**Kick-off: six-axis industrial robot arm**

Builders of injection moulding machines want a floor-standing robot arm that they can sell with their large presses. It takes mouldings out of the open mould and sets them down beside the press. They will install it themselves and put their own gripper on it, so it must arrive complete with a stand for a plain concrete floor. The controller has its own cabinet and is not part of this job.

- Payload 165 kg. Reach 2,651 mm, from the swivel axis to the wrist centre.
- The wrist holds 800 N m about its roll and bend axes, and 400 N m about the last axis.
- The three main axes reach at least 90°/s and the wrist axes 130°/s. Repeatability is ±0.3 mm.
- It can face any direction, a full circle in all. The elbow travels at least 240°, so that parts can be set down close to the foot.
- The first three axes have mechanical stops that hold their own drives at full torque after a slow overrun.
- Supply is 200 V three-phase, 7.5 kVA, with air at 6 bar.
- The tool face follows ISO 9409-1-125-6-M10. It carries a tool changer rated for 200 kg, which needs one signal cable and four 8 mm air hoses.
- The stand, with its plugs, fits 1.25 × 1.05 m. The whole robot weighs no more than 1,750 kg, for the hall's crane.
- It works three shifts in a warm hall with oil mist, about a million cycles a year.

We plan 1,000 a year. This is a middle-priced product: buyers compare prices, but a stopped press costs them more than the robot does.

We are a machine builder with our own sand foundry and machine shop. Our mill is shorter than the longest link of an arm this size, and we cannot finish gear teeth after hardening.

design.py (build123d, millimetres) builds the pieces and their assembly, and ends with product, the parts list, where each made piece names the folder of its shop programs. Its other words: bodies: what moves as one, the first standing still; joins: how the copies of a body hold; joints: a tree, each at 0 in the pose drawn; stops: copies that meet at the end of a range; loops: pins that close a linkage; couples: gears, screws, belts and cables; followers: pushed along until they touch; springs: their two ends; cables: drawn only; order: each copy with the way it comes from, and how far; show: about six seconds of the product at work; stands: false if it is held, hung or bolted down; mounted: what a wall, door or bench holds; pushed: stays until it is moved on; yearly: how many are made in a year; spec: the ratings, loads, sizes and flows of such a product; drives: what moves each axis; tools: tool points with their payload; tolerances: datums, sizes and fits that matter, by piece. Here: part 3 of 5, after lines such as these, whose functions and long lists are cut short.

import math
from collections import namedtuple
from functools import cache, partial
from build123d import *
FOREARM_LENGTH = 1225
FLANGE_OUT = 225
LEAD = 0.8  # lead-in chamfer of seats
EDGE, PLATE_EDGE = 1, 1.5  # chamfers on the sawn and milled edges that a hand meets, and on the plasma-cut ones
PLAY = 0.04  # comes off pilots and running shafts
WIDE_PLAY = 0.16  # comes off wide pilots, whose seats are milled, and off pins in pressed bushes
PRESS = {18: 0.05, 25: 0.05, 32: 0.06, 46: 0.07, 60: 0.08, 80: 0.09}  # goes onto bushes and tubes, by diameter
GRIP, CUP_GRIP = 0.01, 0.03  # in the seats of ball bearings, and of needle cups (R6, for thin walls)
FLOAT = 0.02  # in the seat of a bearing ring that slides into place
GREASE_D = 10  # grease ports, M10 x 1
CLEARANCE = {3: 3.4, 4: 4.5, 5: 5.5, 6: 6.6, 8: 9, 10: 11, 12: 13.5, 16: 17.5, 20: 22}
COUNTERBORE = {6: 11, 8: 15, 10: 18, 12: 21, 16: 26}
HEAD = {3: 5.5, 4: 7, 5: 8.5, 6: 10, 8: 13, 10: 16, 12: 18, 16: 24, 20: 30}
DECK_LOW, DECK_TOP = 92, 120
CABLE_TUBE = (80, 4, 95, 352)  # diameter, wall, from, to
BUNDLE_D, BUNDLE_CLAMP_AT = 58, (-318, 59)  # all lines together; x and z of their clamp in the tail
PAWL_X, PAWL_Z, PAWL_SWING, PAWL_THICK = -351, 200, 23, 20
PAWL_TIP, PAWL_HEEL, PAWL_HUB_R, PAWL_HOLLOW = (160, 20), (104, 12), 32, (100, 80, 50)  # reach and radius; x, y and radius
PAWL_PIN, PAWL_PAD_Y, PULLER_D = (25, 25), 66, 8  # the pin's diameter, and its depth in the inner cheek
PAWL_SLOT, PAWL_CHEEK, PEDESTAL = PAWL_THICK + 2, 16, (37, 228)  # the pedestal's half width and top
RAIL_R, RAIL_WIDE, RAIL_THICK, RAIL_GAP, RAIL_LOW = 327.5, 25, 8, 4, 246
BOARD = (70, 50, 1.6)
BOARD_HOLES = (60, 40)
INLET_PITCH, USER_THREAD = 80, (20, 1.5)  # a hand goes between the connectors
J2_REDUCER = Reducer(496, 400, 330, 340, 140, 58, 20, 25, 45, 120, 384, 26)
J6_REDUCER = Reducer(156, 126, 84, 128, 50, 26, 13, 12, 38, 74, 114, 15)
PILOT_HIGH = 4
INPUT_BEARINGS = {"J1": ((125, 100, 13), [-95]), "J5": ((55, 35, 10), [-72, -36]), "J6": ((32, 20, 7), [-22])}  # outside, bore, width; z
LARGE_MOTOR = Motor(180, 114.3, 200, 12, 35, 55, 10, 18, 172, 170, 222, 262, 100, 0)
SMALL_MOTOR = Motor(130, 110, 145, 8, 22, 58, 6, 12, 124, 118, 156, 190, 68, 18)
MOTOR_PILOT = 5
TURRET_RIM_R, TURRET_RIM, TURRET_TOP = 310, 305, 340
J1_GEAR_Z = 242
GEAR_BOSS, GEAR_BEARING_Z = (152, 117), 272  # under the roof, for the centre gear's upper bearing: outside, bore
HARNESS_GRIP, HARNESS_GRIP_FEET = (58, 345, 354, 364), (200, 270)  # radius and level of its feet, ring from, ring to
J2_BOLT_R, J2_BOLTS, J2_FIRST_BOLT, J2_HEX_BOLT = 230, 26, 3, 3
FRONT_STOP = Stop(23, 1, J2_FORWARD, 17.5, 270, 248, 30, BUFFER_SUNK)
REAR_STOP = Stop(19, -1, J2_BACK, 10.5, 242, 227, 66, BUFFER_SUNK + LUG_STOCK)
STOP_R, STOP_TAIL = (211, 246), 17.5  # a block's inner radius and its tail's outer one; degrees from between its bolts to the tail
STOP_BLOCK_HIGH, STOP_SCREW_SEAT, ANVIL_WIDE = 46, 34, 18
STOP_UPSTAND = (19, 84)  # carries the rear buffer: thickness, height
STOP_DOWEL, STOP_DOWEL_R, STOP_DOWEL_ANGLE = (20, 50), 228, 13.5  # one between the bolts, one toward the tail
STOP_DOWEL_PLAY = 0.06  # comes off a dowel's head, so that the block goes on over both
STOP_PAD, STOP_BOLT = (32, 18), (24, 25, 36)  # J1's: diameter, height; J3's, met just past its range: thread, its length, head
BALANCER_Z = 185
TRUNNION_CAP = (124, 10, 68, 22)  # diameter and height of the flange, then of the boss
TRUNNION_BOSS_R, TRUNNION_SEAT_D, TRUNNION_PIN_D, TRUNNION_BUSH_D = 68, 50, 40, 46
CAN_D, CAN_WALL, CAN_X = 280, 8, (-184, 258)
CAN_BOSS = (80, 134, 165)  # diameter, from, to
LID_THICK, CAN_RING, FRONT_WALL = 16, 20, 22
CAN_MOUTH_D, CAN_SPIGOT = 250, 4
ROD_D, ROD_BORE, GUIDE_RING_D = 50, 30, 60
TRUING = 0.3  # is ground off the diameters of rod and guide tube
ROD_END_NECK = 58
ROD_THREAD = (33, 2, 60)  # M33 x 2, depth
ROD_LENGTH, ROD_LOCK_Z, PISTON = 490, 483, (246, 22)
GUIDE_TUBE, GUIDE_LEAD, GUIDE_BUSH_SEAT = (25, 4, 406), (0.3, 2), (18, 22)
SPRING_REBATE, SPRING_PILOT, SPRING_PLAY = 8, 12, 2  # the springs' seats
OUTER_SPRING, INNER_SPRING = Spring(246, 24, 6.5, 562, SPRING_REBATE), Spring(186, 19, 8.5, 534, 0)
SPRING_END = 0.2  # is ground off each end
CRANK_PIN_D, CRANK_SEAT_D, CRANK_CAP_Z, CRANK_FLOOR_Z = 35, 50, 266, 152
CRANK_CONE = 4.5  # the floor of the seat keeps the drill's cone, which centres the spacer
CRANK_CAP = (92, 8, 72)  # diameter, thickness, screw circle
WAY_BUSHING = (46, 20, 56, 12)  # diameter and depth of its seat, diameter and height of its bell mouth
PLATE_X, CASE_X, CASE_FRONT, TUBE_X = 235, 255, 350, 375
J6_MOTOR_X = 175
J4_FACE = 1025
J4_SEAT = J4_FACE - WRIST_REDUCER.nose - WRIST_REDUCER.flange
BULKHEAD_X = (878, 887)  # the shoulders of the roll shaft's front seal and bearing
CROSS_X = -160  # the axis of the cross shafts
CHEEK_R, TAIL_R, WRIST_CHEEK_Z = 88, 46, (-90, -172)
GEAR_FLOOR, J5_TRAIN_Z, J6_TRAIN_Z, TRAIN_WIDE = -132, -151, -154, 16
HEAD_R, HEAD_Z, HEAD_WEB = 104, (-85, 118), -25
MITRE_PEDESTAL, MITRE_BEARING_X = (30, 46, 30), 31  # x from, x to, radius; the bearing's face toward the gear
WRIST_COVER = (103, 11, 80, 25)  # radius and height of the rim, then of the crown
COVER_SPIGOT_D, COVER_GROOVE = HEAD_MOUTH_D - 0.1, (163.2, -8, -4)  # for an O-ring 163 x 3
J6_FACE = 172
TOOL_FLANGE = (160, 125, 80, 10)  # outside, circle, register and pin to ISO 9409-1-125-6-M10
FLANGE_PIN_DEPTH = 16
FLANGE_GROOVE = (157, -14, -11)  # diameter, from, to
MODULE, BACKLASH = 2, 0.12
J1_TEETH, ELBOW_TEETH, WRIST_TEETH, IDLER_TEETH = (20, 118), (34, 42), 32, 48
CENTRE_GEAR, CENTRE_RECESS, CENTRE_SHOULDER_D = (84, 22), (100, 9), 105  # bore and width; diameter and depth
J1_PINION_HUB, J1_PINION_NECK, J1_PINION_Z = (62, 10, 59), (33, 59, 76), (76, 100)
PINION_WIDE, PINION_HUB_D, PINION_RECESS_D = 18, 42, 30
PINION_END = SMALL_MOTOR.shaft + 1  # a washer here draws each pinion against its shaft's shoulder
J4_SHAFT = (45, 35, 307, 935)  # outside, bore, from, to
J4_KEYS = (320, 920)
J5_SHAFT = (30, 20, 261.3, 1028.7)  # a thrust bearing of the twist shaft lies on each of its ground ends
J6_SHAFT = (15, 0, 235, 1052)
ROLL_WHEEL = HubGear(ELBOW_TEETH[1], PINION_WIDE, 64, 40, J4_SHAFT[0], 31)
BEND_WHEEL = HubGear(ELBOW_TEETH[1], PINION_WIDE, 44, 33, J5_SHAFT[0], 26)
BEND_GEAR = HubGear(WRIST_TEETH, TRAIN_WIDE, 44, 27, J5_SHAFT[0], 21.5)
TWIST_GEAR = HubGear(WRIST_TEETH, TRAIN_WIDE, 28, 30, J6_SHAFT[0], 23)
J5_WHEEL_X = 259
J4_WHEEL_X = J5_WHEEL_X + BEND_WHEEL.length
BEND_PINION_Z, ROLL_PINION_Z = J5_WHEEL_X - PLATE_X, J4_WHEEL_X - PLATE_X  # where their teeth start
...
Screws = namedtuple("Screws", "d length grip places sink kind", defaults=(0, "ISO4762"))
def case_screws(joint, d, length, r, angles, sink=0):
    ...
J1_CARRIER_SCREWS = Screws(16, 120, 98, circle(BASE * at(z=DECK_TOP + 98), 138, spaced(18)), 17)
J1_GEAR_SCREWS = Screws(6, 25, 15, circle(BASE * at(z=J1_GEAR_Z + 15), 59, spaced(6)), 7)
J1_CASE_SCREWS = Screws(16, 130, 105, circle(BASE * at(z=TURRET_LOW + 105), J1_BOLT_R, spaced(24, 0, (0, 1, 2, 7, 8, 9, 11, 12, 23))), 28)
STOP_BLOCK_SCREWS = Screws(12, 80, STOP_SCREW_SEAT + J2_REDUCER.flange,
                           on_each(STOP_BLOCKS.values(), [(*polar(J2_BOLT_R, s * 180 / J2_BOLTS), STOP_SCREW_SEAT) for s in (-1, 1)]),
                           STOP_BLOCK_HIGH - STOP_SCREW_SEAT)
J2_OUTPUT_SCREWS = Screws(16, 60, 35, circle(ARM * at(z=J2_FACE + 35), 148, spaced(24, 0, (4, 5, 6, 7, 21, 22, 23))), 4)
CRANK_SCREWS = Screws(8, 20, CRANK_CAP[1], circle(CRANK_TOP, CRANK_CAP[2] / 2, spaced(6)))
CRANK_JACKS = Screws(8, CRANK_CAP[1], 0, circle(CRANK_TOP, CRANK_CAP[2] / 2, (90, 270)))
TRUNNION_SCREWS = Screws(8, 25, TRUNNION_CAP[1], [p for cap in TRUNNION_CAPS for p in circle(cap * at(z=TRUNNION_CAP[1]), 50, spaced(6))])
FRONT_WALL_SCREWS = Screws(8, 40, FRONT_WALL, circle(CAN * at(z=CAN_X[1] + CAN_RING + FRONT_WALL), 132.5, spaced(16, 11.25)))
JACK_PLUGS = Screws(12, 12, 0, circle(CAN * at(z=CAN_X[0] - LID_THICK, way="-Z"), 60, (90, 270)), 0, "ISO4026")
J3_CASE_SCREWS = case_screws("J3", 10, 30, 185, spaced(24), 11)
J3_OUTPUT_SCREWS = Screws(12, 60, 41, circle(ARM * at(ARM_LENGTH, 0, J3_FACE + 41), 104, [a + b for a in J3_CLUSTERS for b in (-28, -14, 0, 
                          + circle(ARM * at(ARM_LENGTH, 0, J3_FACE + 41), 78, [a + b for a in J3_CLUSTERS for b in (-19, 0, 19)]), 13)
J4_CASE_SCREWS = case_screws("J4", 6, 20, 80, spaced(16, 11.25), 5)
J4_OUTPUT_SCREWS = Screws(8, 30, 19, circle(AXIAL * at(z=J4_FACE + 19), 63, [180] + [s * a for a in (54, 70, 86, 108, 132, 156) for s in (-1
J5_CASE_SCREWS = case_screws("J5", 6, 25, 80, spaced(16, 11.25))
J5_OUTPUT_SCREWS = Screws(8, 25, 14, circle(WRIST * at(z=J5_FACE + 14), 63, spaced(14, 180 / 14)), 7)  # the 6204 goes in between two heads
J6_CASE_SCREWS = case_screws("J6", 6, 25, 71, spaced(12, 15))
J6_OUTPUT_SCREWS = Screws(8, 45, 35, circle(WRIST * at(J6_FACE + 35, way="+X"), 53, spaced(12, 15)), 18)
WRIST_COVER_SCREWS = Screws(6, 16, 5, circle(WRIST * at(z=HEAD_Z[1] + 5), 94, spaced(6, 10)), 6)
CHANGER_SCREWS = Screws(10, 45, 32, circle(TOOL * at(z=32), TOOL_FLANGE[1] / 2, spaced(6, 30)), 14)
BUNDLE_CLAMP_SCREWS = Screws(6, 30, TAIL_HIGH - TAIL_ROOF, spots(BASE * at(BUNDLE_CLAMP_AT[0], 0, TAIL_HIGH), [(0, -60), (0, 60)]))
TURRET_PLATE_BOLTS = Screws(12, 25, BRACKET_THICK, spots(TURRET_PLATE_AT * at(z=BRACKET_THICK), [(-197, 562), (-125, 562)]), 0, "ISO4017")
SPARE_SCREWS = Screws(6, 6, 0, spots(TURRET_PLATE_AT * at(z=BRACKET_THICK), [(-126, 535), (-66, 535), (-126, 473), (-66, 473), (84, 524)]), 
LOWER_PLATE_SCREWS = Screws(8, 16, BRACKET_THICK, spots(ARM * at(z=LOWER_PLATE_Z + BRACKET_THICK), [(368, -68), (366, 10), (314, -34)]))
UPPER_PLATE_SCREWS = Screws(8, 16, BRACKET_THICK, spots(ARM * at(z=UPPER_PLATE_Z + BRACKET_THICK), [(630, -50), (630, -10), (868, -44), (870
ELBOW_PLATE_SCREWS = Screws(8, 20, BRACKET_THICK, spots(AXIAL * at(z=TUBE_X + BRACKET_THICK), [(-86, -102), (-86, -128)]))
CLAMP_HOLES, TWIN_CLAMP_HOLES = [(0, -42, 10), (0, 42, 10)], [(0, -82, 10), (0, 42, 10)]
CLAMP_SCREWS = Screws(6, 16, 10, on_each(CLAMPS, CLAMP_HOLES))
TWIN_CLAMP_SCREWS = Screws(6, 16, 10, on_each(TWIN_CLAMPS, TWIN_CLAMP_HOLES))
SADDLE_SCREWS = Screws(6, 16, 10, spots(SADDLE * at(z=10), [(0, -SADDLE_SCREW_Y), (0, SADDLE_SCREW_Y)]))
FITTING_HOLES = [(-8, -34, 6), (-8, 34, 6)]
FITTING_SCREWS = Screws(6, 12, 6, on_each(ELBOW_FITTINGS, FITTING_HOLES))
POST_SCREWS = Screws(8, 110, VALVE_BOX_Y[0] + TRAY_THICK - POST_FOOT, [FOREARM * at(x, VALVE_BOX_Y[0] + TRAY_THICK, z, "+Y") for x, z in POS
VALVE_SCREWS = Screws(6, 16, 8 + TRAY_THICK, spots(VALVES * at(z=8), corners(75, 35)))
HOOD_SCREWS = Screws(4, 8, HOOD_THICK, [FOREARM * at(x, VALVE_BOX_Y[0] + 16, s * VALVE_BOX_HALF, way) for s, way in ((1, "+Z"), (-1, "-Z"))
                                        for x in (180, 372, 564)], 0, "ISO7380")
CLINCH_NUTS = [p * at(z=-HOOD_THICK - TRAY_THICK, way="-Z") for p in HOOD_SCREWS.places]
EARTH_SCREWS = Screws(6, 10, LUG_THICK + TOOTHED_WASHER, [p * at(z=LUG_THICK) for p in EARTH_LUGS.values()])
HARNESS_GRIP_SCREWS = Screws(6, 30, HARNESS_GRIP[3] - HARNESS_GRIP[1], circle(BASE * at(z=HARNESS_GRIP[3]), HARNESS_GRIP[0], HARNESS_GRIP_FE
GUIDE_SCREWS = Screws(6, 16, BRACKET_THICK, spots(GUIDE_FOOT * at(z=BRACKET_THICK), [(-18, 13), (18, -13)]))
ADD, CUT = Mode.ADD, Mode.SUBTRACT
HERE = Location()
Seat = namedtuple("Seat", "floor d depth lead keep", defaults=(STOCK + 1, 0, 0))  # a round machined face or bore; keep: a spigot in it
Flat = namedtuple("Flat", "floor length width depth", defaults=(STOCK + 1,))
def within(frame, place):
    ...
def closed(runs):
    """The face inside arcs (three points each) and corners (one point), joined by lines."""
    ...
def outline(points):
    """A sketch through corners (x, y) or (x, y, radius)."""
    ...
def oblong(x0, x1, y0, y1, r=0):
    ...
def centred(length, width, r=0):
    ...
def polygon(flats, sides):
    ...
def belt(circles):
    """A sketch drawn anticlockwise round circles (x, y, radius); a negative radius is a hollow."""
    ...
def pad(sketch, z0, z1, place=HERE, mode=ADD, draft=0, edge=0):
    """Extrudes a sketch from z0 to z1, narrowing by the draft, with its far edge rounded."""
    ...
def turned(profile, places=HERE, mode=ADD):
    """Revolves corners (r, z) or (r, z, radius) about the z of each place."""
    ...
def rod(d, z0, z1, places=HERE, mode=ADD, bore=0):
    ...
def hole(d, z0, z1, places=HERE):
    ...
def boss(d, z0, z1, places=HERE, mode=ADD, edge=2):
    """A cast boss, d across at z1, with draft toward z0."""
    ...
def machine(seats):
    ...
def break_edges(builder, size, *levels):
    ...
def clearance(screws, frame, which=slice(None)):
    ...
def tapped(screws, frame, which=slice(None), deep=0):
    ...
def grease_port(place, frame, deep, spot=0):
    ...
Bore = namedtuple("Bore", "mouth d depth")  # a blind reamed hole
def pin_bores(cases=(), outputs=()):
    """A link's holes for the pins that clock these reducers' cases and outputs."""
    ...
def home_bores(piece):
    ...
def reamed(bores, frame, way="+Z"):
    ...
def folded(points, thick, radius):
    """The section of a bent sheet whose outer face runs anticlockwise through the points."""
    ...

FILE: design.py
def make_turret_plate():
    with BuildPart() as plate:
        pad(outline(TURRET_PLATE), 0, BRACKET_THICK)
        pad(oblong(-172, -146, 486, 540, 6), 0, BRACKET_THICK, mode=CUT)
        clearance(TURRET_PLATE_BOLTS, TURRET_PLATE_AT)
        tapped(CLAMP_SCREWS, TURRET_PLATE_AT, slice(2))
        tapped(FITTING_SCREWS, TURRET_PLATE_AT, slice(2))
        tapped(EARTH_SCREWS, TURRET_PLATE_AT, slice(1, 2))
        tapped(SPARE_SCREWS, TURRET_PLATE_AT)
        hole(FEED_D, -BRACKET_THICK, 0, within(TURRET_PLATE_AT, FEEDS[0]))
    return plate.part


def arm_plate(points, z, screws, which):
    with BuildPart() as plate:
        pad(outline(points), 0, BRACKET_THICK)
        clearance(screws, ARM * at(z=z))
        tapped(TWIN_CLAMP_SCREWS, ARM * at(z=z), which)
    return plate.part


def make_lower_clamp_plate():
    with BuildPart() as plate:
        add(arm_plate(LOWER_PLATE, LOWER_PLATE_Z, LOWER_PLATE_SCREWS, slice(2)))
        tapped(EARTH_SCREWS, ARM * at(z=LOWER_PLATE_Z), slice(2, 3))
    return plate.part


def make_upper_clamp_plate():
    return arm_plate(UPPER_PLATE, UPPER_PLATE_Z, UPPER_PLATE_SCREWS, slice(2, 4))


def make_elbow_bracket():
    x, top = TUBE_X + BRACKET_THICK, ELBOW_PLATE_Z + BRACKET_THICK
    (_, low), (_, high) = ELBOW_PLATE[:2]
    leg = [(72, 108, 6), (100, 108, 10), (150, low, 20), (top - 20, low), (top - 20, high), (180, high, 20), (100, 162, 10), (72, 162, 6)]
    with BuildPart() as bracket:
        pad(outline(ELBOW_PLATE), ELBOW_PLATE_Z, top)
        pad(oblong(x - 20, x, low, high), ELBOW_PLATE_Z, top, mode=CUT)
        pad(folded([(x, top - 20), (x, top), (x - 20, top)], BRACKET_THICK, ELBOW_BEND), -high, -low, WAY["-Y"])
        pad(outline(leg), -x, -TUBE_X, WAY["-X"])
        clearance(ELBOW_PLATE_SCREWS, ELBOW)
        tapped(CLAMP_SCREWS, ELBOW, slice(2, 4))
        tapped(SADDLE_SCREWS, ELBOW)
    return bracket.part


def make_valve_shelf():
    top, half = VALVE_BOX_Y[0], VALVE_BOX_HALF
    x = VALVE_FEED[0]
    with BuildPart() as shelf:
        pad(oblong(*SHELF_X, -half, half, 8), SHELF_Y, top, UPRIGHT)
        pad(centred(2 * (SHELF_TAB + BRACKET_THICK), 40), SHELF_Y, top, UPRIGHT * at(x, -half), CUT)  # relief on both sides of the bend
        pad(folded([(half, 92), (half, top), (half - 20, top)], BRACKET_THICK, 6), -x - SHELF_TAB, -x + SHELF_TAB, WAY["-X"])
        clearance(POST_SCREWS, FOREARM)
        tapped(VALVE_SCREWS, FOREARM)
        tapped(FITTING_SCREWS, FOREARM, slice(2, 4))
        hole(FEED_D, -BRACKET_THICK, 0, [within(FOREARM, p) for p in FEEDS[1:]])
    return shelf.part


def hood_line(inset, low):
    half, top, bevel = VALVE_BOX_HALF - inset, VALVE_BOX_Y[1] - inset, VALVE_BOX_BEVEL
    return [(half, low), (half, top - bevel), (half - bevel, top), (bevel - half, top), (-half, top - bevel), (-half, low)]


def make_valve_hood():
    with BuildPart() as hood:
        pad(folded(hood_line(0, VALVE_BOX_Y[0]), HOOD_THICK, 2), *VALVE_BOX_X, WAY["+X"])
        clearance(HOOD_SCREWS, FOREARM)
    return hood.part


def make_valve_tray():
    x0, x1, low = VALVE_BOX_X[0] + 3, VALVE_BOX_X[1] - 3, VALVE_BOX_Y[0]
    half, end = VALVE_BOX_HALF - HOOD_THICK, VALVE_BOX_HALF - 8
    wall = [(end, low), (end, low + 30), *hood_line(2.5, low + 30), (-end, low + 30), (-end, low)]
    with BuildPart() as tray:
        pad(folded([(x0, VALVE_BOX_Y[1]), (x0, low), (x1, low), (x1, VALVE_BOX_Y[1])], TRAY_THICK, 2), -half, half)
        pad(outline(wall), x0, x1, WAY["+X"], Mode.INTERSECT)
        pad(folded([(-half, low + 26), (-half, low), (half, low), (half, low + 26)], TRAY_THICK, 2), x0 + 7, x1 - 7, WAY["+X"])
        clearance(POST_SCREWS, FOREARM)
        clearance(VALVE_SCREWS, FOREARM)
        hole(CLINCH_HOLE, -TRAY_THICK, 0, [within(FOREARM, p) for p in CLINCH_NUTS])
        hole(16, -TRAY_THICK, 0, [within(FOREARM, p) for p in BOX_GLANDS])
        hole(FEED_D + 4, 0, TRAY_THICK, at(VALVE_FEED[0], low, VALVE_FEED[1], "+Y"))
    return tray.part


def make_guide_foot():
    with BuildPart() as foot:
        pad(centred(58, 44, 5), 0, BRACKET_THICK)
        clearance(GUIDE_SCREWS, GUIDE_FOOT)
    return foot.part


GUIDE_START = GUIDE_FOOT * at(turn=GUIDE_SWING) * at(-29, 0, BRACKET_THICK + GUIDE_ROD[0] / 2, "-Y")
GUIDE_TIP = at(GUIDE_ROD[1], GUIDE_ROD[3], turn=GUIDE_ROD[2]) * at(GUIDE_ROD[4], -GUIDE_ROD[3])
GUIDE_EYE_AT = GUIDE_START * GUIDE_TIP * at(-8, (GUIDE_ROD[0] + GUIDE_EYE[0]) / 2, 0, "+X")


def make_guide_rod():
    d, straight, angle, radius, _ = GUIDE_ROD
    with BuildPart() as guide:
        with BuildLine():
            run = Line((0, 0), (straight, 0))
            bend = JernArc(run @ 1, run % 1, radius, angle)
            Line(bend @ 1, GUIDE_TIP.position)
        with BuildSketch(Plane.YZ):
            Circle(d / 2)
        sweep()
    return guide.part


def make_guide_eye():
    return sleeve(*GUIDE_EYE)


def stop_outline(stop):
    tail = -stop.side * (stop.nose + STOP_TAIL)
    inner = [Vector(*polar(STOP_R[0], angle)) for angle in (0, tail / 2, tail)]
    outer = [Vector(*polar(r, angle)) for r, angle in ((STOP_R[1], tail), ((STOP_R[1] + stop.reach) / 2, tail / 2), (stop.reach, 0))]
    sketch = STOP_ANVILS[stop] * closed([inner, outer])
    return sketch.fillet_2d(2, sketch.vertices())


def stop_dowel_bores(stop):
    return [Bore(place * WAY["-Z"], STOP_DOWEL[0], STOP_DOWEL[1] - J2_REDUCER.flange + 2) for place in STOP_DOWELS[stop]]


BUFFER_STEP = Flat(STOP_ANVILS[FRONT_STOP] * at(STOP_R[0] + ANVIL_WIDE + 25, -FRONT_STOP.sunk, STOP_BLOCK_HIGH / 2, "+Y"),
                   50, STOP_BLOCK_HIGH + 6, FRONT_STOP.sunk + 1)
STOP_LEDGES = [Flat(STOP_ANVILS[REAR_STOP] * at(STOP_R[0] + 5, y + wide / 2, STOP_SCREW_SEAT), 82, abs(wide), STOP_UPSTAND[1] - STOP_SCREW_SEAT + 1)
               for y, wide in ((REAR_STOP.sunk, -50), (REAR_STOP.sunk + STOP_UPSTAND[0], 80))]


def make_stop_block():
    with BuildPart() as block:
        pad(stop_outline(FRONT_STOP), 0, STOP_BLOCK_HIGH)
        machine([BUFFER_STEP])
        clearance(STOP_BLOCK_SCREWS, STOP_BLOCKS[FRONT_STOP], slice(2, 4))
        hole(8, -16, 0, BUFFER_SEATS[FRONT_STOP])
        reamed(stop_dowel_bores(FRONT_STOP), STOP_BLOCKS[FRONT_STOP])
    return block.part


def make_rear_stop_block():
    with BuildPart() as block:
        pad(stop_outline(REAR_STOP), 0, STOP_UPSTAND[1])
        machine(STOP_LEDGES)
        clearance(STOP_BLOCK_SCREWS._replace(sink=0), STOP_BLOCKS[REAR_STOP], slice(2))
        hole(8, -16, 0, BUFFER_SEATS[REAR_STOP])
        reamed(stop_dowel_bores(REAR_STOP), STOP_BLOCKS[REAR_STOP])
    return block.part


def make_stop_pawl():
    """Thrown either way, it lies flat on that side's pad."""
    (tip, tip_r), (reach, heel_r), (hollow_x, hollow_y, hollow_r) = PAWL_TIP, PAWL_HEEL, PAWL_HOLLOW
    heel = (at(turn=-PAWL_SWING) * at(heel_r - PAWL_HUB_R, reach)).position
    side = [(hollow_x, hollow_y, -hollow_r), (heel.X, heel.Y, heel_r)]
    with BuildPart() as pawl:
        pad(belt([(tip, 0, tip_r), *side, (0, 0, PAWL_HUB_R), *((x, -y, r) for x, y, r in side[::-1])]), 0, PAWL_THICK)
        hole(PAWL_PIN[0], 0, PAWL_THICK)
    return pawl.part


def make_battery_board():
    with BuildPart() as board:
        pad(centred(*BOARD[:2]), 0, BOARD[2])
        hole(3.2, 0, BOARD[2], spots(HERE, corners(BOARD_HOLES[0] / 2, BOARD_HOLES[1] / 2)))
    return board.part


# ================================================================ turned pieces
def stepped(start, steps, bore=0, edge=0.5):
    """A shaft of (diameter, up to z) steps, with both ends chamfered."""
    profile, z = [], start
    for d, end in steps:
        profile += [(d / 2, z), (d / 2, end)]
        z = end
    (r0, _), (r1, _) = profile[0], profile[-1]
    inner = [(bore / 2 + edge, z), (bore / 2, z - edge), (bore / 2, start + edge), (bore / 2 + edge, start)] if bore else [(0, z), (0, start)]
    turned([(r0 - edge, start), (r0, start + edge), *profile[1:-1], (r1, z - edge), (r1 - edge, z), *inner])


def sleeve(d, bore, length, edge=0.5):
    with BuildPart() as ring:
        if edge:
            stepped(0, [(d, length)], bore, edge)
        else:
            rod(d, 0, length, bore=bore)
    return ring.part


def bush(d, bore, length, collar_d, collar):
    with BuildPart() as part:
        stepped(-length, [(d + PRESS[d], 0), (collar_d, collar)], bore)
    return part.part


def make_cable_tube():
    d, wall, low, high = CABLE_TUBE
    seat = DECK_TOP - PILOT_HIGH - 0.5
    with BuildPart() as tube:
        stepped(low, [(d + PRESS[d], seat), (d + 8, seat + 70), (d, high)], d - 2 * wall, 1)
    return tube.part

PAWL_PIN_END = PAWL_SLOT + PAWL_CHEEK - 1
PAWL_PULLER = Screws(PULLER_D, 10, 0, [at(z=PAWL_PIN_END)])  # a screw in this thread draws the pin


def make_pawl_pin():
    d, length = PAWL_PIN
    with BuildPart() as pin:
        stepped(-length, [(d - WIDE_PLAY, PAWL_PIN_END)], edge=1)
        tapped(PAWL_PULLER, HERE)
    return pin.part


RAIL_TOP = RAIL_LOW + 3 * RAIL_THICK + 2 * RAIL_GAP


def make_rail_post():
    return sleeve(15, CLEARANCE[8], TURRET_RIM - RAIL_TOP)


def make_can_tube():
    with BuildPart() as tube:
        rod(CAN_D, *CAN_X, bore=CAN_D - 2 * CAN_WALL)
        break_edges(tube, EDGE, *CAN_X)
        machine(CAN_SEATS)
    return tube.part


CAN_SEATS = [Seat(WAY[way] * at(z=CAN_BOSS[1]), CAN_BOSS[0] + 0.4, 7) for way in ("+X", "-X")]
LID_SPIGOT = 3
GUIDE_SEAT = Seat(at(z=LID_SPIGOT, way="-Z"), GUIDE_TUBE[0] - TRUING - PRESS[GUIDE_TUBE[0]], LID_THICK + LID_SPIGOT, LEAD)
CAN_MOUTH = Seat(HERE, CAN_MOUTH_D, CAN_RING, LEAD)


def make_can_lid():
    r, inside = CAN_D / 2 - 0.5, CAN_D / 2 - CAN_WALL - 0.5
    with BuildPart() as lid:
        turned([(0, -LID_THICK), (r, -LID_THICK, 8), (r, 0), (inside, 0), (inside, LID_SPIGOT - 1), (inside - 1, LID_SPIGOT), (0, LID_SPIGOT)])
        machine([GUIDE_SEAT])
        tapped(JACK_PLUGS, CAN * at(z=CAN_X[0]))
    return lid.part


def make_can_ring():
    with BuildPart() as ring:
        rod(CAN_D - 1, 0, CAN_RING)
        machine([CAN_MOUTH])
        tapped(FRONT_WALL_SCREWS, CAN * at(z=CAN_X[1]))
    return ring.part


def make_can_boss():
    return sleeve(CAN_BOSS[0], TRUNNION_BUSH_D, CAN_BOSS[2] - CAN_BOSS[1])


def make_trunnion_bush():
    return bush(TRUNNION_BUSH_D, TRUNNION_PIN_D, 29, 56, 2.5)


def make_trunnion_pin():
    with BuildPart() as pin:
        stepped(-73, [(TRUNNION_PIN_D - WIDE_PLAY, -42.1), (TRUNNION_SEAT_D - PLAY, 0), TRUNNION_CAP[:2], TRUNNION_CAP[2:]], edge=EDGE)
        break_edges(pin, EDGE, TRUNNION_CAP[1])
        clearance(TRUNNION_SCREWS, TRUNNION_CAPS[0], slice(6))
        hole(GREASE_D, 8, TRUNNION_CAP[3])
        hole(9, -73, 8)
    return pin.part


def spring_pilot(spring):
    return spring.outside - 2 * spring.wire - SPRING_PLAY


FRONT_WALL_BACK = -CAN_SPIGOT - SPRING_PILOT


def make_front_wall():
    with BuildPart() as wall:
        stepped(FRONT_WALL_BACK, [(spring_pilot(INNER_SPRING), -CAN_SPIGOT), (CAN_MOUTH_D - 0.2, 0), (CAN_D - 1, FRONT_WALL)], GUIDE_RING_D)
        clearance(FRONT_WALL_SCREWS, CAN * at(z=CAN_X[1] + CAN_RING))
    return wall.part


def make_guide_ring():
    return bush(GUIDE_RING_D, ROD_D, FRONT_WALL + CAN_SPIGOT, ROD_D + 18, 3)


ROD_SOCKET, PISTON_BUSH_D = 18, ROD_BORE + 2


def make_piston():
    d, thick = PISTON
    top = thick + SPRING_PILOT
    with BuildPart() as piston:
        stepped(0, [(d, thick - SPRING_REBATE), (spring_pilot(OUTER_SPRING), thick), (spring_pilot(INNER_SPRING), top)], PISTON_BUSH_D)
        hole(ROD_D - TRUING, ROD_SOCKET, top)
    return piston.part


def make_piston_bush():
    return bush(PISTON_BUSH_D, GUIDE_TUBE[0], ROD_SOCKET - 1, 38, 2)


def make_balancer_rod():
    with BuildPart() as tube:
        rod(ROD_D - TRUING, ROD_SOCKET, ROD_LENGTH, bore=ROD_BORE)
        hole(ROD_THREAD[0], ROD_LENGTH - ROD_THREAD[2], ROD_LENGTH)
        hole(SET_SCREW, 0, ROD_D, at(z=ROD_LOCK_Z, way="+Y"))
    return tube.part


def make_guide_tube():
    d, wall, length = GUIDE_TUBE
    with BuildPart() as tube:
        hollow_shaft(d - TRUING, d - 2 * wall, 0, length, GUIDE_LEAD)
        hole(GUIDE_BUSH_SEAT[0], length - GUIDE_BUSH_SEAT[1], length)
    return tube.part


def make_guide_bush():
    """It only steadies the guide tube's free end, with play enough for the rod's drawn bore."""
    return bush(GUIDE_BUSH_SEAT[0], 9, 18, ROD_BORE - 1, 25)


def make_spring(spring):
    """Hardened, ground and then shot-peened."""
    # The coiler winds one hand only, so pilots at both ends hold the two springs 6 apart all round
    with BuildPart() as coil:
        rod(spring.outside, SPRING_END, SPRING_END + SPRING_FITTED + spring.sunk, bore=spring.outside - 2 * spring.wire)
    return coil.part


def make_outer_spring():
    return make_spring(OUTER_SPRING)


def make_inner_spring():
    return make_spring(INNER_SPRING)


BALL_HALF = 12.5
CRANK_TIP_Z = CRANK_FLOOR_Z - 33
BALL_SEAT = (CRANK_PIN_D + 2 * GRIP, BALANCER_Z - BALL_HALF, BALANCER_Z + BALL_HALF + 0.2)  # ground to m6: diameter, from, to


def make_crank_pin():
    seat, low, top = BALL_SEAT
    with BuildPart() as pin:
        stepped(CRANK_TIP_Z, [(CRANK_PIN_D - PLAY, low), (seat, top), (40, top + 5), (CRANK_SEAT_D - PLAY, CRANK_CAP_Z),
                              (CRANK_CAP[0], CRANK_CAP_Z + CRANK_CAP[1])], edge=1)
        clearance(CRANK_SCREWS, ARM * at(*CRANK))
        tapped(CRANK_JACKS, ARM * at(*CRANK), deep=CRANK_CAP[1])
    return pin.part


def make_crank_spacer():
    low, top = CRANK_FLOOR_Z - CRANK_CONE, BALANCER_Z - BALL_HALF
    with BuildPart() as spacer:
        stepped(low + 1, [(CRANK_SEAT_D - 1, top - 5), (40, top)], CRANK_PIN_D + 0.2)
        turned([(CRANK_PIN_D / 2, low), (CRANK_SEAT_D / 2, low), (CRANK_SEAT_D / 2, CRANK_FLOOR_Z)], HERE, CUT)
    return spacer.part


def make_wrist_cover():
    rim_r, rim, crown_r, crown = WRIST_COVER
    r, (floor, z0, z1) = COVER_SPIGOT_D / 2, COVER_GROOVE
    groove = [(r, z0), (floor / 2, z0), (floor / 2, z1), (r, z1)]
    with BuildPart() as cover:
        turned([(0, crown - 11), (crown_r - 10, crown - 11, 3), (crown_r - 10, -11), (r - 1, -11), (r, -10), *groove, (r, 0), (rim_r - EDGE / 2, 0),
                (rim_r, EDGE / 2), (rim_r, rim, 2), (crown_r + 5, rim, 3), (crown_r, crown, 5), (0, crown)])
        clearance(WRIST_COVER_SCREWS, WRIST * at(z=HEAD_Z[1]))
        grease_port(NIPPLES["wrist head"][0], WRIST * at(z=HEAD_Z[1]), 11)
    return cover.part


def make_tool_flange():
    d, screw_circle, register, pin = TOOL_FLANGE
    back, pilot = J6_FACE - FLANGE_OUT, J6_REDUCER.pilot_d / 2
    with BuildPart() as flange:
        turned([(0, back + 5), (pilot, back + 5), (pilot, back + LEAD), (pilot + LEAD, back), (65, back), (66, back + 1), (66, -28), (d / 2, -24),
                (d / 2, -1), (d / 2 - 1, 0), (register / 2 + LEAD, 0), (register / 2, -LEAD), (register / 2, -8), (0, -8)])
        rod(d + 1, *FLANGE_GROOVE[1:], mode=CUT, bore=FLANGE_GROOVE[0])
        clearance(J6_OUTPUT_SCREWS, TOOL)
        tapped(CHANGER_SCREWS, TOOL)
        hole(pin, -FLANGE_PIN_DEPTH, 0, at(screw_circle / 2))
        reamed(pin_bores(outputs=["J6"]) + home_bores("Tool flange"), TOOL)
    return flange.part


# ================================================================ gears and shafts
def half_tooth(teeth, r):
    """Half the angle that an involute tooth of 20 degrees spans at radius r."""
    pitch_r, pressure = MODULE * teeth / 2, math.radians(20)
    there = math.acos(min(pitch_r * math.cos(pressure) / r, 1))
    return math.degrees((math.pi * MODULE / 2 - BACKLASH) / (2 * pitch_r) + math.tan(pressure) - pressure - math.tan(there) + there)


def toothed(teeth):
    radii = [MODULE * (teeth / 2 + k) for k in (-1.25, -0.55, 0.25, 1)]
    flank = [(r, half_tooth(teeth, r)) for r in radii]
    runs = []
    for a in spaced(teeth):
        rising, falling = ([Vector(*polar(r, a + s * half)) for r, half in flank] for s in (-1, 1))
        if teeth < 42:
            runs += [rising[:1], rising[1:], falling[:0:-1], falling[:1]]
        else:
            runs += [[rising[k] for k in (0, 2, 3)], [falling[k] for k in (3, 2, 0)]]
    return closed(runs)


def meshing(direction, pinion, wheel):
    """How far a pinion that lies in that direction from its wheel is turned."""
    return direction * (1 + wheel / pinion) + 180 + 180 / pinion


# By bore: width, reach from the axis. To DIN 6885, but for the thin-walled roll shaft, which takes the key of a 30 shaft.
KEYWAYS = {22: (6, 13.8), 35: (10, 20.8), 30: (KEY[0], 17.2), 45: (KEY[0], 24.7)}
SET_SCREW = 6


def keyed_bore(bore, z0, z1, screw_z=None):
    wide, reach = KEYWAYS[bore]
    hole(bore, z0, z1)
    pad(oblong(0, reach, -wide / 2, wide / 2), z0, z1, mode=CUT)
    if screw_z is not None:
        hole(SET_SCREW, 0, 40, at(z=screw_z, way="+Y"))


def blind_keyway(bore, z0, z1):
    wide, reach = KEYWAYS[bore]
    pad(belt([(0, 0, wide / 2), (reach, 0, wide / 2)]), z0, z1, mode=CUT)  # milled, with a round bottom


def lead_in(bore, mouths):
    turned([(0, -0.5), (bore / 2, -0.5), (bore / 2 + 0.5, 0), (0, 0)], mouths, CUT)


def pin_hole(z):
    hole(PIN_D, -30, 30, at(z=z, way="+Y"))


def key_place(d, z):
    return at(d / 2 - KEY[3], 0, z, "+X")


def key_outline():
    return belt([(s * (KEY[2] - KEY[0]) / 2, 0, KEY[0] / 2) for s in (-1, 1)])


def key_seat(d, z):
    pad(key_outline(), 0, KEY[1], key_place(d, z), CUT)


CENTRE_JOURNAL = (BEARINGS["6820"][0] + 2 * GRIP, GEAR_BEARING_Z - J1_GEAR_Z, GEAR_BEARING_Z - J1_GEAR_Z + BEARINGS["6820"][2] + 1)  # diameter, from, to


def make_centre_gear():
    """It runs between two bearings, one in the reducer and one in the turret."""
    (bore, wide), (seat, shoulder, top) = CENTRE_GEAR, CENTRE_JOURNAL
    with BuildPart() as gear:
        pad(toothed(J1_TEETH[1]), 0, wide)
        stepped(0, [(CENTRE_SHOULDER_D, shoulder), (seat, top)], edge=1)
        hole(bore, 0, top)
        hole(CENTRE_RECESS[0], 0, CENTRE_RECESS[1])
        clearance(J1_GEAR_SCREWS, BASE * at(z=J1_GEAR_Z))
    return gear.part


def make_swivel_pinion():
    z0, z1 = J1_PINION_Z
    with BuildPart() as pinion:
        rod(*J1_PINION_HUB)
        rod(*J1_PINION_NECK)
        pad(toothed(J1_TEETH[0]), z0, z1)
        hole(LARGE_MOTOR.shaft_d, 0, LARGE_MOTOR.shaft)
        blind_keyway(LARGE_MOTOR.shaft_d, 0, LARGE_MOTOR.shaft - 3)
        hole(CLEARANCE[8], 0, z1)
        hole(COUNTERBORE[8], z1 - 15, z1)
    return pinion.part


def hub_gear(size):
    with BuildPart() as gear:
        pad(toothed(size.teeth), 0, size.wide)
        rod(size.hub_d, size.wide, size.length)
        lead_in(size.bore, [at(way="-Z"), at(z=size.length)])
        if size.bore in KEYWAYS:
            keyed_bore(size.bore, 0, size.length, size.screw_z)
        else:
            hole(size.bore, 0, size.length)
            pin_hole(size.screw_z)
    return gear.part


def motor_pinion(z):
    """With its teeth from z, counted from the motor's flange."""
    start, end = SMALL_MOTOR.shoulder, max(PINION_END, z + PINION_WIDE)
    with BuildPart() as pinion:
        rod(PINION_HUB_D, start, PINION_END)
        pad(toothed(ELBOW_TEETH[0]), z, z + PINION_WIDE)
        keyed_bore(SMALL_MOTOR.shaft_d, start, end)
        lead_in(SMALL_MOTOR.shaft_d, at(z=start, way="-Z"))
        hole(PINION_RECESS_D, PINION_END, end + 1)
    return pinion.part


def make_bend_pinion():
    return motor_pinion(BEND_PINION_Z)


def make_roll_pinion():
    return motor_pinion(ROLL_PINION_Z)


def make_bend_wheel():
    return hub_gear(BEND_WHEEL)


def make_roll_wheel():
    with BuildPart() as gear:
        add(hub_gear(ROLL_WHEEL))
        hole(BEARINGS["6006"][1] - GRIP, 0, BEARINGS["6006"][2])
        hole(50, 0, BEARINGS["6006"][2] + 2)
    return gear.part


def make_bend_gear():
    return hub_gear(BEND_GEAR)


def make_twist_gear():
    return hub_gear(TWIST_GEAR)


def make_idler_gear():
    with BuildPart() as gear:
        pad(toothed(IDLER_TEETH), 0, TRAIN_WIDE)
        hole(25, 0, TRAIN_WIDE)
        hole(BEARINGS["6902"][1] - GRIP, 0, BEARINGS["6902"][2], [HERE, at(z=TRAIN_WIDE, way="-Z")])
    return gear.part


def idler_pin(cover, collar_from, collar_to, floor):
    (foot, tip), seat = IDLER_PIN, BEARINGS["6902"][0] - FLOAT
    with BuildPart() as pin:
        stepped(cover - 11, [(tip - PLAY, cover + IDLER_GAP), (seat, collar_from), (18, collar_to), (seat, floor - IDLER_GAP), (foot + PLAY, floor + 15)])
    return pin.part


def make_idler_pin():
    return idler_pin(WRIST_CHEEK_Z[1], J6_TRAIN_Z, J5_TRAIN_Z, WRIST_IDLER_FACE)


def make_elbow_idler_pin():
    return idler_pin(CASE_X, J5_IDLER_X, J4_IDLER_X, ELBOW_IDLER_FACE)


# A jaw coupling lets the J6 motor and the twist shaft each run in their own bearings
COUPLING_D, COUPLING_X, SPIDER = 55, (J6_MOTOR_X + SMALL_MOTOR.shoulder, 255), (28, 219, 237)  # the spider's bore, from, to
COUPLING_PIN_X, COUPLING_SCREW_X = 246, 206
APEX_X = FOREARM_LENGTH + CROSS_X
J5_KEYS, CROSS_KEYS = (276, APEX_X - 48), (48, -J5_TRAIN_Z - 13)
CROSS_SHAFT_FROM = APEX_X - J5_SHAFT[3]
TWIST_CROSS_Z = (APEX_X - J6_SHAFT[3], TWIST_GEAR.length + SHIM + BEARINGS["6202"][2] - J6_TRAIN_Z)
J4_DIMPLES = [at(0, J4_SHAFT[0] / 2, x, "+Y") for x in (J4_WHEEL_X + ROLL_WHEEL.screw_z, J4_KEYS[1])]
J5_DIMPLES = [at(0, J5_SHAFT[0] / 2, J5_WHEEL_X + BEND_WHEEL.screw_z, "+Y"), at(0, -J5_SHAFT[0] / 2, APEX_X - LARGE_MITRE.back + 9, "-Y")]
DIMPLE_D = DOG_POINT[0] + 0.1
SHAFT_CHAMFER = 1
SHAFT_LEAD = (0.5, 2)  # the hollow shafts' ends lead bearings and the seals' fitting sleeve on: off the radius, length


def hollow_shaft(d, bore, x0, x1, ends=SHAFT_LEAD):
    r, (off, lead) = d / 2, ends
    turned([(bore / 2, x0), (r - off, x0), (r, x0 + lead), (r, x1 - lead), (r - off, x1), (bore / 2, x1)])


def make_roll_shaft():
    d = J4_SHAFT[0]
    with BuildPart() as shaft:
        hollow_shaft(*J4_SHAFT)
        hole(DIMPLE_D, -DOG_POINT[1], 1, J4_DIMPLES)
        for x in J4_KEYS:
            key_seat(d, x)
    return shaft.part


def make_bend_shaft():
    d, _, x0, x1 = J5_SHAFT
    with BuildPart() as shaft:
        hollow_shaft(*J5_SHAFT)
        hole(NEEDLE_CUP[1] - CUP_GRIP, 0, CUP_SEAT, [at(z=x0), at(z=x1, way="-Z")])
        hole(DIMPLE_D, -DOG_POINT[1], 1, J5_DIMPLES)
        for x in J5_KEYS:
            key_seat(d, x)
    return shaft.part


def make_twist_shaft():
    d, _, x0, x1 = J6_SHAFT
    with BuildPart() as shaft:
        stepped(x0, [(d, x1)], edge=SHAFT_CHAMFER)
        pin_hole(COUPLING_PIN_X)
        pin_hole(APEX_X - MITRE_PIN)
    return shaft.part


def make_bend_cross_shaft():
    d, first, second = J5_SHAFT[0], -CROSS_BEARINGS_Z[0], -CROSS_BEARINGS_Z[1] - BEARINGS["6306"][2]
    with BuildPart() as shaft:
        stepped(CROSS_SHAFT_FROM, [(d + GRIP, first), (38, second), (d + GRIP, -J5_TRAIN_Z)])
        hole(18, 0, -J5_TRAIN_Z)
        hole(NEEDLE_CUP[1] - CUP_GRIP, 0, CUP_SEAT, [at(z=CROSS_SHAFT_FROM), at(z=-J5_TRAIN_Z, way="-Z")])
        for z in CROSS_KEYS:
            key_seat(d, z)
    return shaft.part


def make_twist_cross_shaft():
    with BuildPart() as shaft:
        stepped(TWIST_CROSS_Z[0], [(J6_SHAFT[0], TWIST_CROSS_Z[1])], edge=SHAFT_CHAMFER)
        pin_hole(MITRE_PIN)
        pin_hole(-J6_TRAIN_Z + TWIST_GEAR.screw_z)
    return shaft.part


# ================================================================ bought parts
def make_screw(kind, d, length):
    with BuildPart() as screw:
        turned([(0, 0), (0, -length), (d / 2 - 0.4, -length), (d / 2, 0.4 - length), (d / 2, 0)])
        if kind == "ISO4017":
            pad(polygon(HEAD[d], 6), 0, 0.625 * d)
        elif kind == "ISO7380":
            turned([(0, 0), (0.875 * d, 0), (0.875 * d, 0.1 * d), (0.4 * d, 0.55 * d), (0, 0.55 * d)])
        elif kind == "ISO4762":
            rod(HEAD[d], 0, d)
            pad(polygon(0.8 * d, 6), 0.45 * d, d, mode=CUT)
        elif kind == "ISO4028":
            rod(d + 1, -length, d / 2 - length, mode=CUT, bore=DOG_POINT[0])
    return screw.part


def make_nut(d, flats, high):
    with BuildPart() as nut:
        pad(polygon(flats, 6), 0, high)
        hole(d, 0, high)
    return nut.part


def make_clinch_nut():
    with BuildPart() as nut:
        rod(CLINCH_HOLE, -0.9, 0, bore=4)
        rod(7.9, 0, 2, bore=4)
    return nut.part


def make_stop_dowel(d, length):
    with BuildPart() as pin:
        stepped(0, [(d + GRIP, J2_REDUCER.flange), (d - STOP_DOWEL_PLAY, length)], edge=1)
    return pin.part


def make_diamond_pin(d, length):
    with BuildPart() as pin:
        stepped(0, [(d + GRIP, length)], edge=d / 10)
        pad(outline([(0.42 * d, 0), (0, 0.75 * d), (-0.42 * d, 0), (0, -0.75 * d)]), 0, length, mode=Mode.INTERSECT)
    return pin.part


def jaws(first, z0, z1, mode=ADD):
    for angle in spaced(4, first):
        pad(closed([[Vector(*polar(r, angle + s * a)) for a in (-12, 0, 12)] for r, s in ((COUPLING_D / 2 - 0.5, 1), (SPIDER[0] / 2 + 3, -1))]), z0, z1, mode=mode)


def make_coupling_hub(on_motor):
    _, low, high = SPIDER
    with BuildPart() as hub:
        if on_motor:
            rod(COUPLING_D, COUPLING_X[0], low)
            jaws(0, low, high - 2)
            keyed_bore(SMALL_MOTOR.shaft_d, COUPLING_X[0], low, COUPLING_SCREW_X)
        else:
            rod(COUPLING_D, high, COUPLING_X[1], bore=J6_SHAFT[0])
            jaws(45, low + 2, high)
            pin_hole(COUPLING_PIN_X)
    return hub.part


def make_spider():
    bore, low, high = SPIDER
    with BuildPart() as spider:
        rod(COUPLING_D - 2, low, high - 1, bore=bore)
        for first in (0, 45):
            jaws(first, low, high, CUT)
    return spider.part


def make_key():
    with BuildPart() as key:
        pad(key_outline(), 0, KEY[1])
    return key.part


def make_o_ring(bore, cord):
    with BuildPart() as ring:
        Torus((bore + cord) / 2, cord / 2)
    return ring.part


def make_ring(number, outer):
    bore, outside, wide = BEARINGS[number]
    split = bore + 0.32 * (outside - bore)
    return sleeve(outside, split + 0.1, wide, 0) if outer else sleeve(split, bore, wide, 0)


def make_mitre(size):
    """A straight mitre gear with its apex at the origin."""
    r = MODULE * size.teeth / 2
    cone, like = r * math.sqrt(2), size.teeth * math.sqrt(2)
    toe = 1 - size.wide / cone
    heel = [(r + MODULE * k / math.sqrt(2), r - MODULE * k / math.sqrt(2), half_tooth(like, cone + MODULE * k) * math.sqrt(2)) for k in (-1.25, 0, 1)]
    flank = [(out / along, half) for out, along, half in heel]
    teeth = [(slope, a + s * half) for a in spaced(size.teeth) for s in (-1, 1) for slope, half in flank[::-s]]
    (root_r, root_z, _), _, (tip_r, tip_z, _) = heel
    with BuildPart() as gear:
        add(Solid.make_loft([Wire.make_polygon([(*polar(slope * z, a), z) for slope, a in teeth]) for z in (tip_z * toe - 1, root_z + 1)], True))
        turned([(0, root_z * toe + 0.3), (root_r * toe - 0.3, root_z * toe + 0.3), (tip_r * toe + 0.5, tip_z * toe - 0.5), (tip_r + 0.5, tip_z - 0.5),
                (root_r - 0.5, root_z + 0.5), (0, root_z + 0.5)], mode=Mode.INTERSECT)
        rod(size.hub_d, root_z, size.back)
        if size.bore in KEYWAYS:
            keyed_bore(size.bore, 0, size.back, size.back - 9)
        else:
            hole(size.bore, 0, size.back)
            pin_hole(MITRE_PIN)
    return gear.part


def eased(d):
    return d - (WIDE_PLAY if d > 150 else PLAY)


def main_bearing_size(size):
    """Bore, outside and width of a reducer's two angular-contact bearings."""
    return size.hub_d, size.race_d, size.race_wide


SEAL_WIDE = 6
CASE_SCREWS = {"J1": J1_CASE_SCREWS, "J2": case_screws("J2", 12, 45, J2_BOLT_R, spaced(J2_BOLTS, J2_FIRST_BOLT)), "J3": J3_CASE_SCREWS,
               "J4": J4_CASE_SCREWS, "J5": J5_CASE_SCREWS, "J6": J6_CASE_SCREWS}
OUTPUT_SCREWS = {"J1": J1_CARRIER_SCREWS, "J2": J2_OUTPUT_SCREWS, "J3": J3_OUTPUT_SCREWS, "J4": J4_OUTPUT_SCREWS, "J5": J5_OUTPUT_SCREWS, "J6": J6_OUTPUT_SCREWS}


def make_reducer_case(joint):
    size, place = REDUCERS[joint]
    _, race, wide = main_bearing_size(size)
    front, under, back = -size.nose, -size.nose - size.flange, -size.nose - size.flange - size.seat
    with BuildPart() as case:
        stepped(back, [(eased(size.seat_d), under - 9), (size.seat_d - 4.8, under - 5), (eased(size.seat_d), under), (size.flange_d, front)], edge=1)
        hole(race - 14, back, front)
        hole(race, front - SEAL_WIDE - wide, front)
        hole(race, back, back + wide)
        (tapped if joint == "J1" else clearance)(CASE_SCREWS[joint], place)
        reamed(pin_bores(cases=[joint]), place, "-Z")
        if joint == "J2":
            reamed([Bore(pin, STOP_DOWEL[0], size.flange) for pins in STOP_DOWELS.values() for pin in pins], place)
        if joint == "J4":  # each screw's head lies in a notch of the rim
            r = COUNTERBORE[J4_CASE_SCREWS.d] / 2
            for head in J4_CASE_SCREWS.places:
                pad(oblong(0, 2 * r, -r, r), 0, J4_CASE_SCREWS.sink, within(place, head), CUT)
    return case.part


def input_bearing_seats(joint, frame):
    if joint in INPUT_BEARINGS:
        (outside, bore, wide), levels = INPUT_BEARINGS[joint]
        rod(outside, 0, wide, [within(frame, REDUCERS[joint][1] * at(z=z)) for z in levels], CUT, bore)


def make_reducer_carrier(joint):
    size, place = REDUCERS[joint]
    back, wide = -size.nose - size.flange - size.seat, main_bearing_size(size)[2]
    with BuildPart() as carrier:
        stepped(-size.height, [(size.hub_d + 7, back - 0.1), (size.hub_d - 0.1, 2 - size.nose), (size.nose_d, 0), (eased(size.pilot_d), PILOT_HIGH)], size.bore_d)
        rod(size.hub_d + 8, back + wide + PLAY, -size.nose - SEAL_WIDE - wide - PLAY, bore=size.bore_d)  # the main bearings' shoulders
        if joint == "J1":
            hole(136, -size.height, 10 - size.height)
            hole(GREASE_D, 0, size.height, within(place, DRAIN_WELL))  # grease outlet
        if joint == "J2":
            hole(GREASE_D, -2 * size.height, 0, within(place, GREASE_PLUGS["lower arm"][0]))  # grease outlet
        if joint == "J4":
            hole(BEARINGS["6006"][1] - GRIP, APEX_X - LARGE_MITRE.back - SHIM - BEARINGS["6006"][2] - J4_FACE, PILOT_HIGH)
        input_bearing_seats(joint, place)
        (clearance if joint == "J1" else tapped)(OUTPUT_SCREWS[joint], place)
        reamed(pin_bores(outputs=[joint]), place, "-Z")
    return carrier.part


SHAFT_SCREW_Z = LARGE_MOTOR.shaft + 30

def make_reducer_input(joint, place):
    """The reducer's input gear, in the coordinates of what drives it; without its teeth"""
    with BuildPart() as gear:
        if joint == "J1":
            stepped(-50, [(110, -15), (132, 0), (100 - PLAY, 8)], 84)
            tapped(J1_GEAR_SCREWS, BASE * at(z=J1_GEAR_Z))
        elif joint in ("J2", "J3"):
            stepped(12, [(56, SHAFT_SCREW_Z)], CLEARANCE[8])
            keyed_bore(LARGE_MOTOR.shaft_d, 0, LARGE_MOTOR.shaft)
        elif joint == "J4":
            stepped(BULKHEAD_X[1] + BEARINGS["6009"][2], [(53, J4_SHAFT[3] - 30), (60, J4_SHAFT[3] + 10), (47, J4_SEAT - 10)], 35)
            keyed_bore(J4_SHAFT[0], 0, J4_SHAFT[3], J4_KEYS[1])
        elif joint == "J5":
            stepped(0, [(J5_SHAFT[0], 27), (47, 85)], 18)
            key_seat(J5_SHAFT[0], 13)
        else:
            bore, _, wide = BEARINGS["6204"]
            stepped(APEX_X - J6_SHAFT[3], [(J6_SHAFT[0], SMALL_MITRE.back + SHIM), (bore + GRIP, MITRE_BEARING_X + wide), (25, J6_FACE - 10)])
            pin_hole(MITRE_PIN)
        input_bearing_seats(joint, place)
    return gear.part


def motor_bearing_size(size):
    return size.shaft_d + 0.1, 2 * size.shaft_d + 2, size.flange - 2


def make_stator(size):
    """The motor's flange and ribbed frame with the winding and the power socket."""
    half = size.flats / 2
    with BuildPart() as stator:
        pad(centred(size.square, size.square), -size.flange, 0)
        rod(size.circle + 2.5 * size.screw, -size.flange, 0, mode=Mode.INTERSECT)
        rod(size.pilot_d - PLAY, 0, MOTOR_PILOT)
        pad(polygon(size.flats, 8), -size.stator, -size.flange)
        for side in (90, 180, 270):
            for y in (-half / 5, half / 5):
                pad(oblong(half - 4, half, y - 4, y + 4), 12 - size.stator, -size.flange - 12, at(turn=side), CUT)
        pad(oblong(half - 1, half + 34, -18, 18, 4), -size.stator, 42 - size.stator)
        hole(size.rotor_d + 1.5, -size.stator, -size.flange)
        hole(motor_bearing_size(size)[1], -size.flange, -2)
        hole(size.shaft_d + 1, -2, MOTOR_PILOT)
        hole(CLEARANCE[size.screw], -size.flange, 0, circle(HERE, size.circle / 2, spaced(4, 45)))
    return stator.part


def make_rotor(size):
    wide, reach = KEYWAYS[size.shaft_d]
    with BuildPart() as rotor:
        stepped(-size.brake - 12, [(10, -size.brake), (size.shaft_d, 12 - size.stator), (size.rotor_d, -size.flange - 12), (size.shaft_d, size.shaft)])
        pad(oblong(0, reach - 0.3, -wide / 2, wide / 2), max(14, size.shoulder + 3), size.shaft - 4)
        if size.shoulder:
            rod(size.shaft_d + 6, MOTOR_PILOT + 1, size.shoulder)
        hole(8, size.shaft - 22, size.shaft)
    return rotor.part


def make_brake(size):
    with BuildPart() as brake:
        pad(polygon(size.flats - 4, 8), -size.stator, -size.brake, edge=3)
        hole(size.shaft_d + 1, -size.brake, -size.stator)
        hole(motor_bearing_size(size)[1], 2 - size.stator - size.flange, -size.stator)
    return brake.part


def make_encoder(size):
    with BuildPart() as encoder:
        boss(96, -size.brake, -size.encoder, edge=6)
        pad(oblong(30, 58, -13, 13, 3), -size.encoder, -size.brake)
        hole(11, -size.brake - 14, -size.brake)
    return encoder.part


def make_plug(d):
    with BuildPart() as plug:
        stepped(0, [(d, 14), (d - 4, 30), (d - 8, 38)])
    return plug.part


def make_rod_end():
    with BuildPart() as eye:
        pad(belt([(0, 0, 41), (-44, 0, 13)]), -10.5, 10.5)
        rod(46, 44, ROD_END_NECK, WAY["-X"])
        rod(ROD_THREAD[0], ROD_END_NECK, ROD_END_NECK + 48, WAY["-X"])
        Sphere(23.55, mode=CUT)
    return eye.part


def make_rod_end_ball():
    with BuildPart() as ball:
        Sphere(23.5)
        rod(50, -BALL_HALF, BALL_HALF, mode=Mode.INTERSECT, bore=CRANK_PIN_D)
    return ball.part


def make_stop_pad(stud, length, d=STOP_PAD[0], high=STOP_PAD[1]):
    with BuildPart() as buffer:
        turned([(0, -length), (stud / 2, -length), (stud / 2, 0), (d / 2, 0), (d / 2, high, 3), (0, high)])
    return buffer.part


def make_nipple(plug=False):
    with BuildPart() as nipple:
        rod(GREASE_D, -7, 0)
        pad(polygon(13, 6), 0, 6)
        if not plug:
            turned([(0, 6), (3.5, 6), (2.5, 11), (3.3, 13), (2, 16), (0, 16)])
    return nipple.part


def make_flat_plug(d, length, collar):
    with BuildPart() as plug:
        stepped(-length, [(d, 0), (d + 5, collar)])
        pad(polygon(d / 2, 6), collar - 7, collar, mode=CUT)
    return plug.part


def make_air_inlet():
    with BuildPart() as fitting:
        rod(12, -16, 30)
        pad(polygon(19, 6), 0, 10)
        hole(7, -16, 30)
    return fitting.part


def make_gland():
    with BuildPart() as gland:
        stepped(-8, [(16, 0), (15.2, 5.5), (21, 25)], 9)
        pad(polygon(19, 6), 0, 3.5)
        hole(9, 0, 4)
    return gland.part


def make_edge_bushing(d):
    with BuildPart() as bushing:
        stepped(-BRACKET_THICK, [(d + PLAY, 0), (d + 5, 2)], d - 4)
    return bushing.part


def make_earth_lug():
    with BuildPart() as lug:
        pad(belt([(0, 0, 6), (LUG_REACH, 0, 4.5)]), 0, LUG_THICK)
        rod(8, LUG_THICK, 12, at(LUG_REACH), bore=5.2)
        hole(6.4, 0, LUG_THICK)
    return lug.part


def make_bundle_clamp():
    """Its rubber insert, which is cut to the cables, is left out"""
    top = TAIL_ROOF - BUNDLE_CLAMP_AT[1]
    with BuildPart() as clamp:
        pad(centred(24, 140, 3), top - 14, top)
        pad(centred(24, 44), 0, top - 14)
        rod(BUNDLE_D + 12, -12, 12, WAY["+X"])
        hole(BUNDLE_D + 1, -12, 12, WAY["+X"])
        tapped(BUNDLE_CLAMP_SCREWS, BUNDLE_CLAMP)
    return clamp.part


def make_conduit_strap():
    with BuildPart() as strap:
        for band, mode in ((0.5, ADD), (0, CUT)):
            pad(belt([(0, 0, CONDUIT_D / 2 + band), (0, -CLAMP_TWIN, HARNESS_D / 2 + band)]), -4, 4, WAY["+X"], mode)
    return strap.part


def make_harness_grip():
    """Its rubber insert, which is cut to the cables, is left out"""
    r, foot, low, top = HARNESS_GRIP
    with BuildPart() as grip:
        rod(CABLE_TUBE[0] + 12, low, top, bore=CABLE_TUBE[0] - 4)
        for angle in HARNESS_GRIP_FEET:
            pad(oblong(CABLE_TUBE[0] / 2, r, -8, 8), low, top, at(turn=angle))
        rod(18, foot, top, circle(HERE, r, HARNESS_GRIP_FEET))
        clearance(HARNESS_GRIP_SCREWS, BASE)
    return grip.part


def make_clamp(twin):
    holes = TWIN_CLAMP_HOLES if twin else CLAMP_HOLES
    rings = [(0, CONDUIT_D), (-CLAMP_TWIN, HARNESS_D)][:1 + twin]
    with BuildPart() as clamp:
        pad(oblong(-22, 22, holes[0][1] - 9, holes[1][1] + 9, 4), 0, 10)
        for y, d in rings:
            pad(oblong(-20, 20, y - d / 2 - 2, y + d / 2 + 2), 10, CLAMP_HIGH)
            rod(d + 14, -20, 20, at(0, y, CLAMP_HIGH, "+X"))
            rod(d + 22, -4, 4, [at(x, y, CLAMP_HIGH, "+X") for x in (-14, 14)])
        for y, d in rings:
            hole(d + 1, -22, 22, at(0, y, CLAMP_HIGH, "+X"))
        hole(CLEARANCE[6], -10, 0, spots(HERE, holes))
    return clamp.part


def make_saddle():
    half, r = SADDLE_WIDE / 2, HARNESS_D / 2 + 4
    with BuildPart() as saddle:
        pad(centred(SADDLE_WIDE, 2 * SADDLE_SCREW_Y + 16, 3), 0, SADDLE_SCREWS.grip)
        pad(outline([(0, -r), (SADDLE_HIGH + r, -r, r - 1), (SADDLE_HIGH + r, r, r - 1), (0, r)]), -half, half, WAY["-X"])
        hole(HARNESS_D, -half, half, at(z=SADDLE_HIGH, way="+X"))
        clearance(SADDLE_SCREWS, SADDLE)
    return saddle.part


def make_way_bushing():
    (d, deep, mouth, high), r = WAY_BUSHING, (HARNESS_D + 2) / 2
    with BuildPart() as bushing:
        turned([(r, 1 - deep), (d / 2 + 0.2, 1 - deep, 1), (d / 2 + 0.2, 0), (mouth / 2, 0), (mouth / 2, high, 1), (r, high, 7.5)])
    return bushing.part


def make_vent_plug():
    with BuildPart() as plug:
        stepped(-10, [(GUIDE_TUBE[0] - 2 * GUIDE_TUBE[1] + 0.6, 0), (GUIDE_TUBE[0] + 3, 2)], 5)
    return plug.part


def make_conduit_elbow():
    r = CLAMP_HIGH - 10
    with BuildPart() as elbow:
        pad(centred(62, 82, 12), 0, 6)
        for d, mode in ((CONDUIT_D + 8, ADD), (CONDUIT_D + 1, CUT)):
            rod(d, 0, 10, mode=mode)
            add(Solid.revolve(Face(Wire.make_circle(d / 2, Plane.XY.offset(10))), 90, Axis((r, 0, 10), (0, 1, 0))), mode=mode)
            rod(d, r, r + 25, at(z=CLAMP_HIGH, way="+X"), mode)
        hole(CLEARANCE[6], -6, 0, spots(HERE, FITTING_HOLES))
    return elbow.part


def make_cuff():
    r = (CONDUIT_D + 1) / 2
    with BuildPart() as cuff:
        turned([(r, 0), (25, 0), (25, 16), (28, 34, 20), (28, 84, 20), (25, 102), (r, 102)])
    return cuff.part


def make_inlet_socket():
    with BuildPart() as socket:
        pad(centred(45, 114, 4), 0, 5)
        pad(centred(43, 92, 4), 5, 28)
        pad(centred(33, 80, 3), -12, 0)
        for end in (HERE, at(turn=180)):  # a locking lever at each short end, which swings up or down, clear of its neighbours
            for x in (-24.4, 21.4):
                pad(belt([(-18, 34, 6), (-40, 62, 4)]), x, x + 3, end * WAY["+X"])
            rod(7, -24, 24, end * at(0, 62, 40, "+X"))
        hole(CLEARANCE[4], 0, 5, spots(HERE, corners(16, 51.5)))
    return socket.part


def make_inlet_plug():
    with BuildPart() as hood:
        pad(centred(42.6, 92, 7), 28, 78, draft=2, edge=4)
        rod(32, 78, 98, at(y=18))
    return hood.part


def make_user_socket():
    with BuildPart() as socket:
        stepped(-16, [(USER_THREAD[0], 0), (23, 22)])
        pad(polygon(25, 6), 0, 5)
    return socket.part


def make_user_plug():
    with BuildPart() as plug:
        stepped(9, [(28, 30), (25, 62), (19, 74)])
        hole(23, 9, 22)
    return plug.part
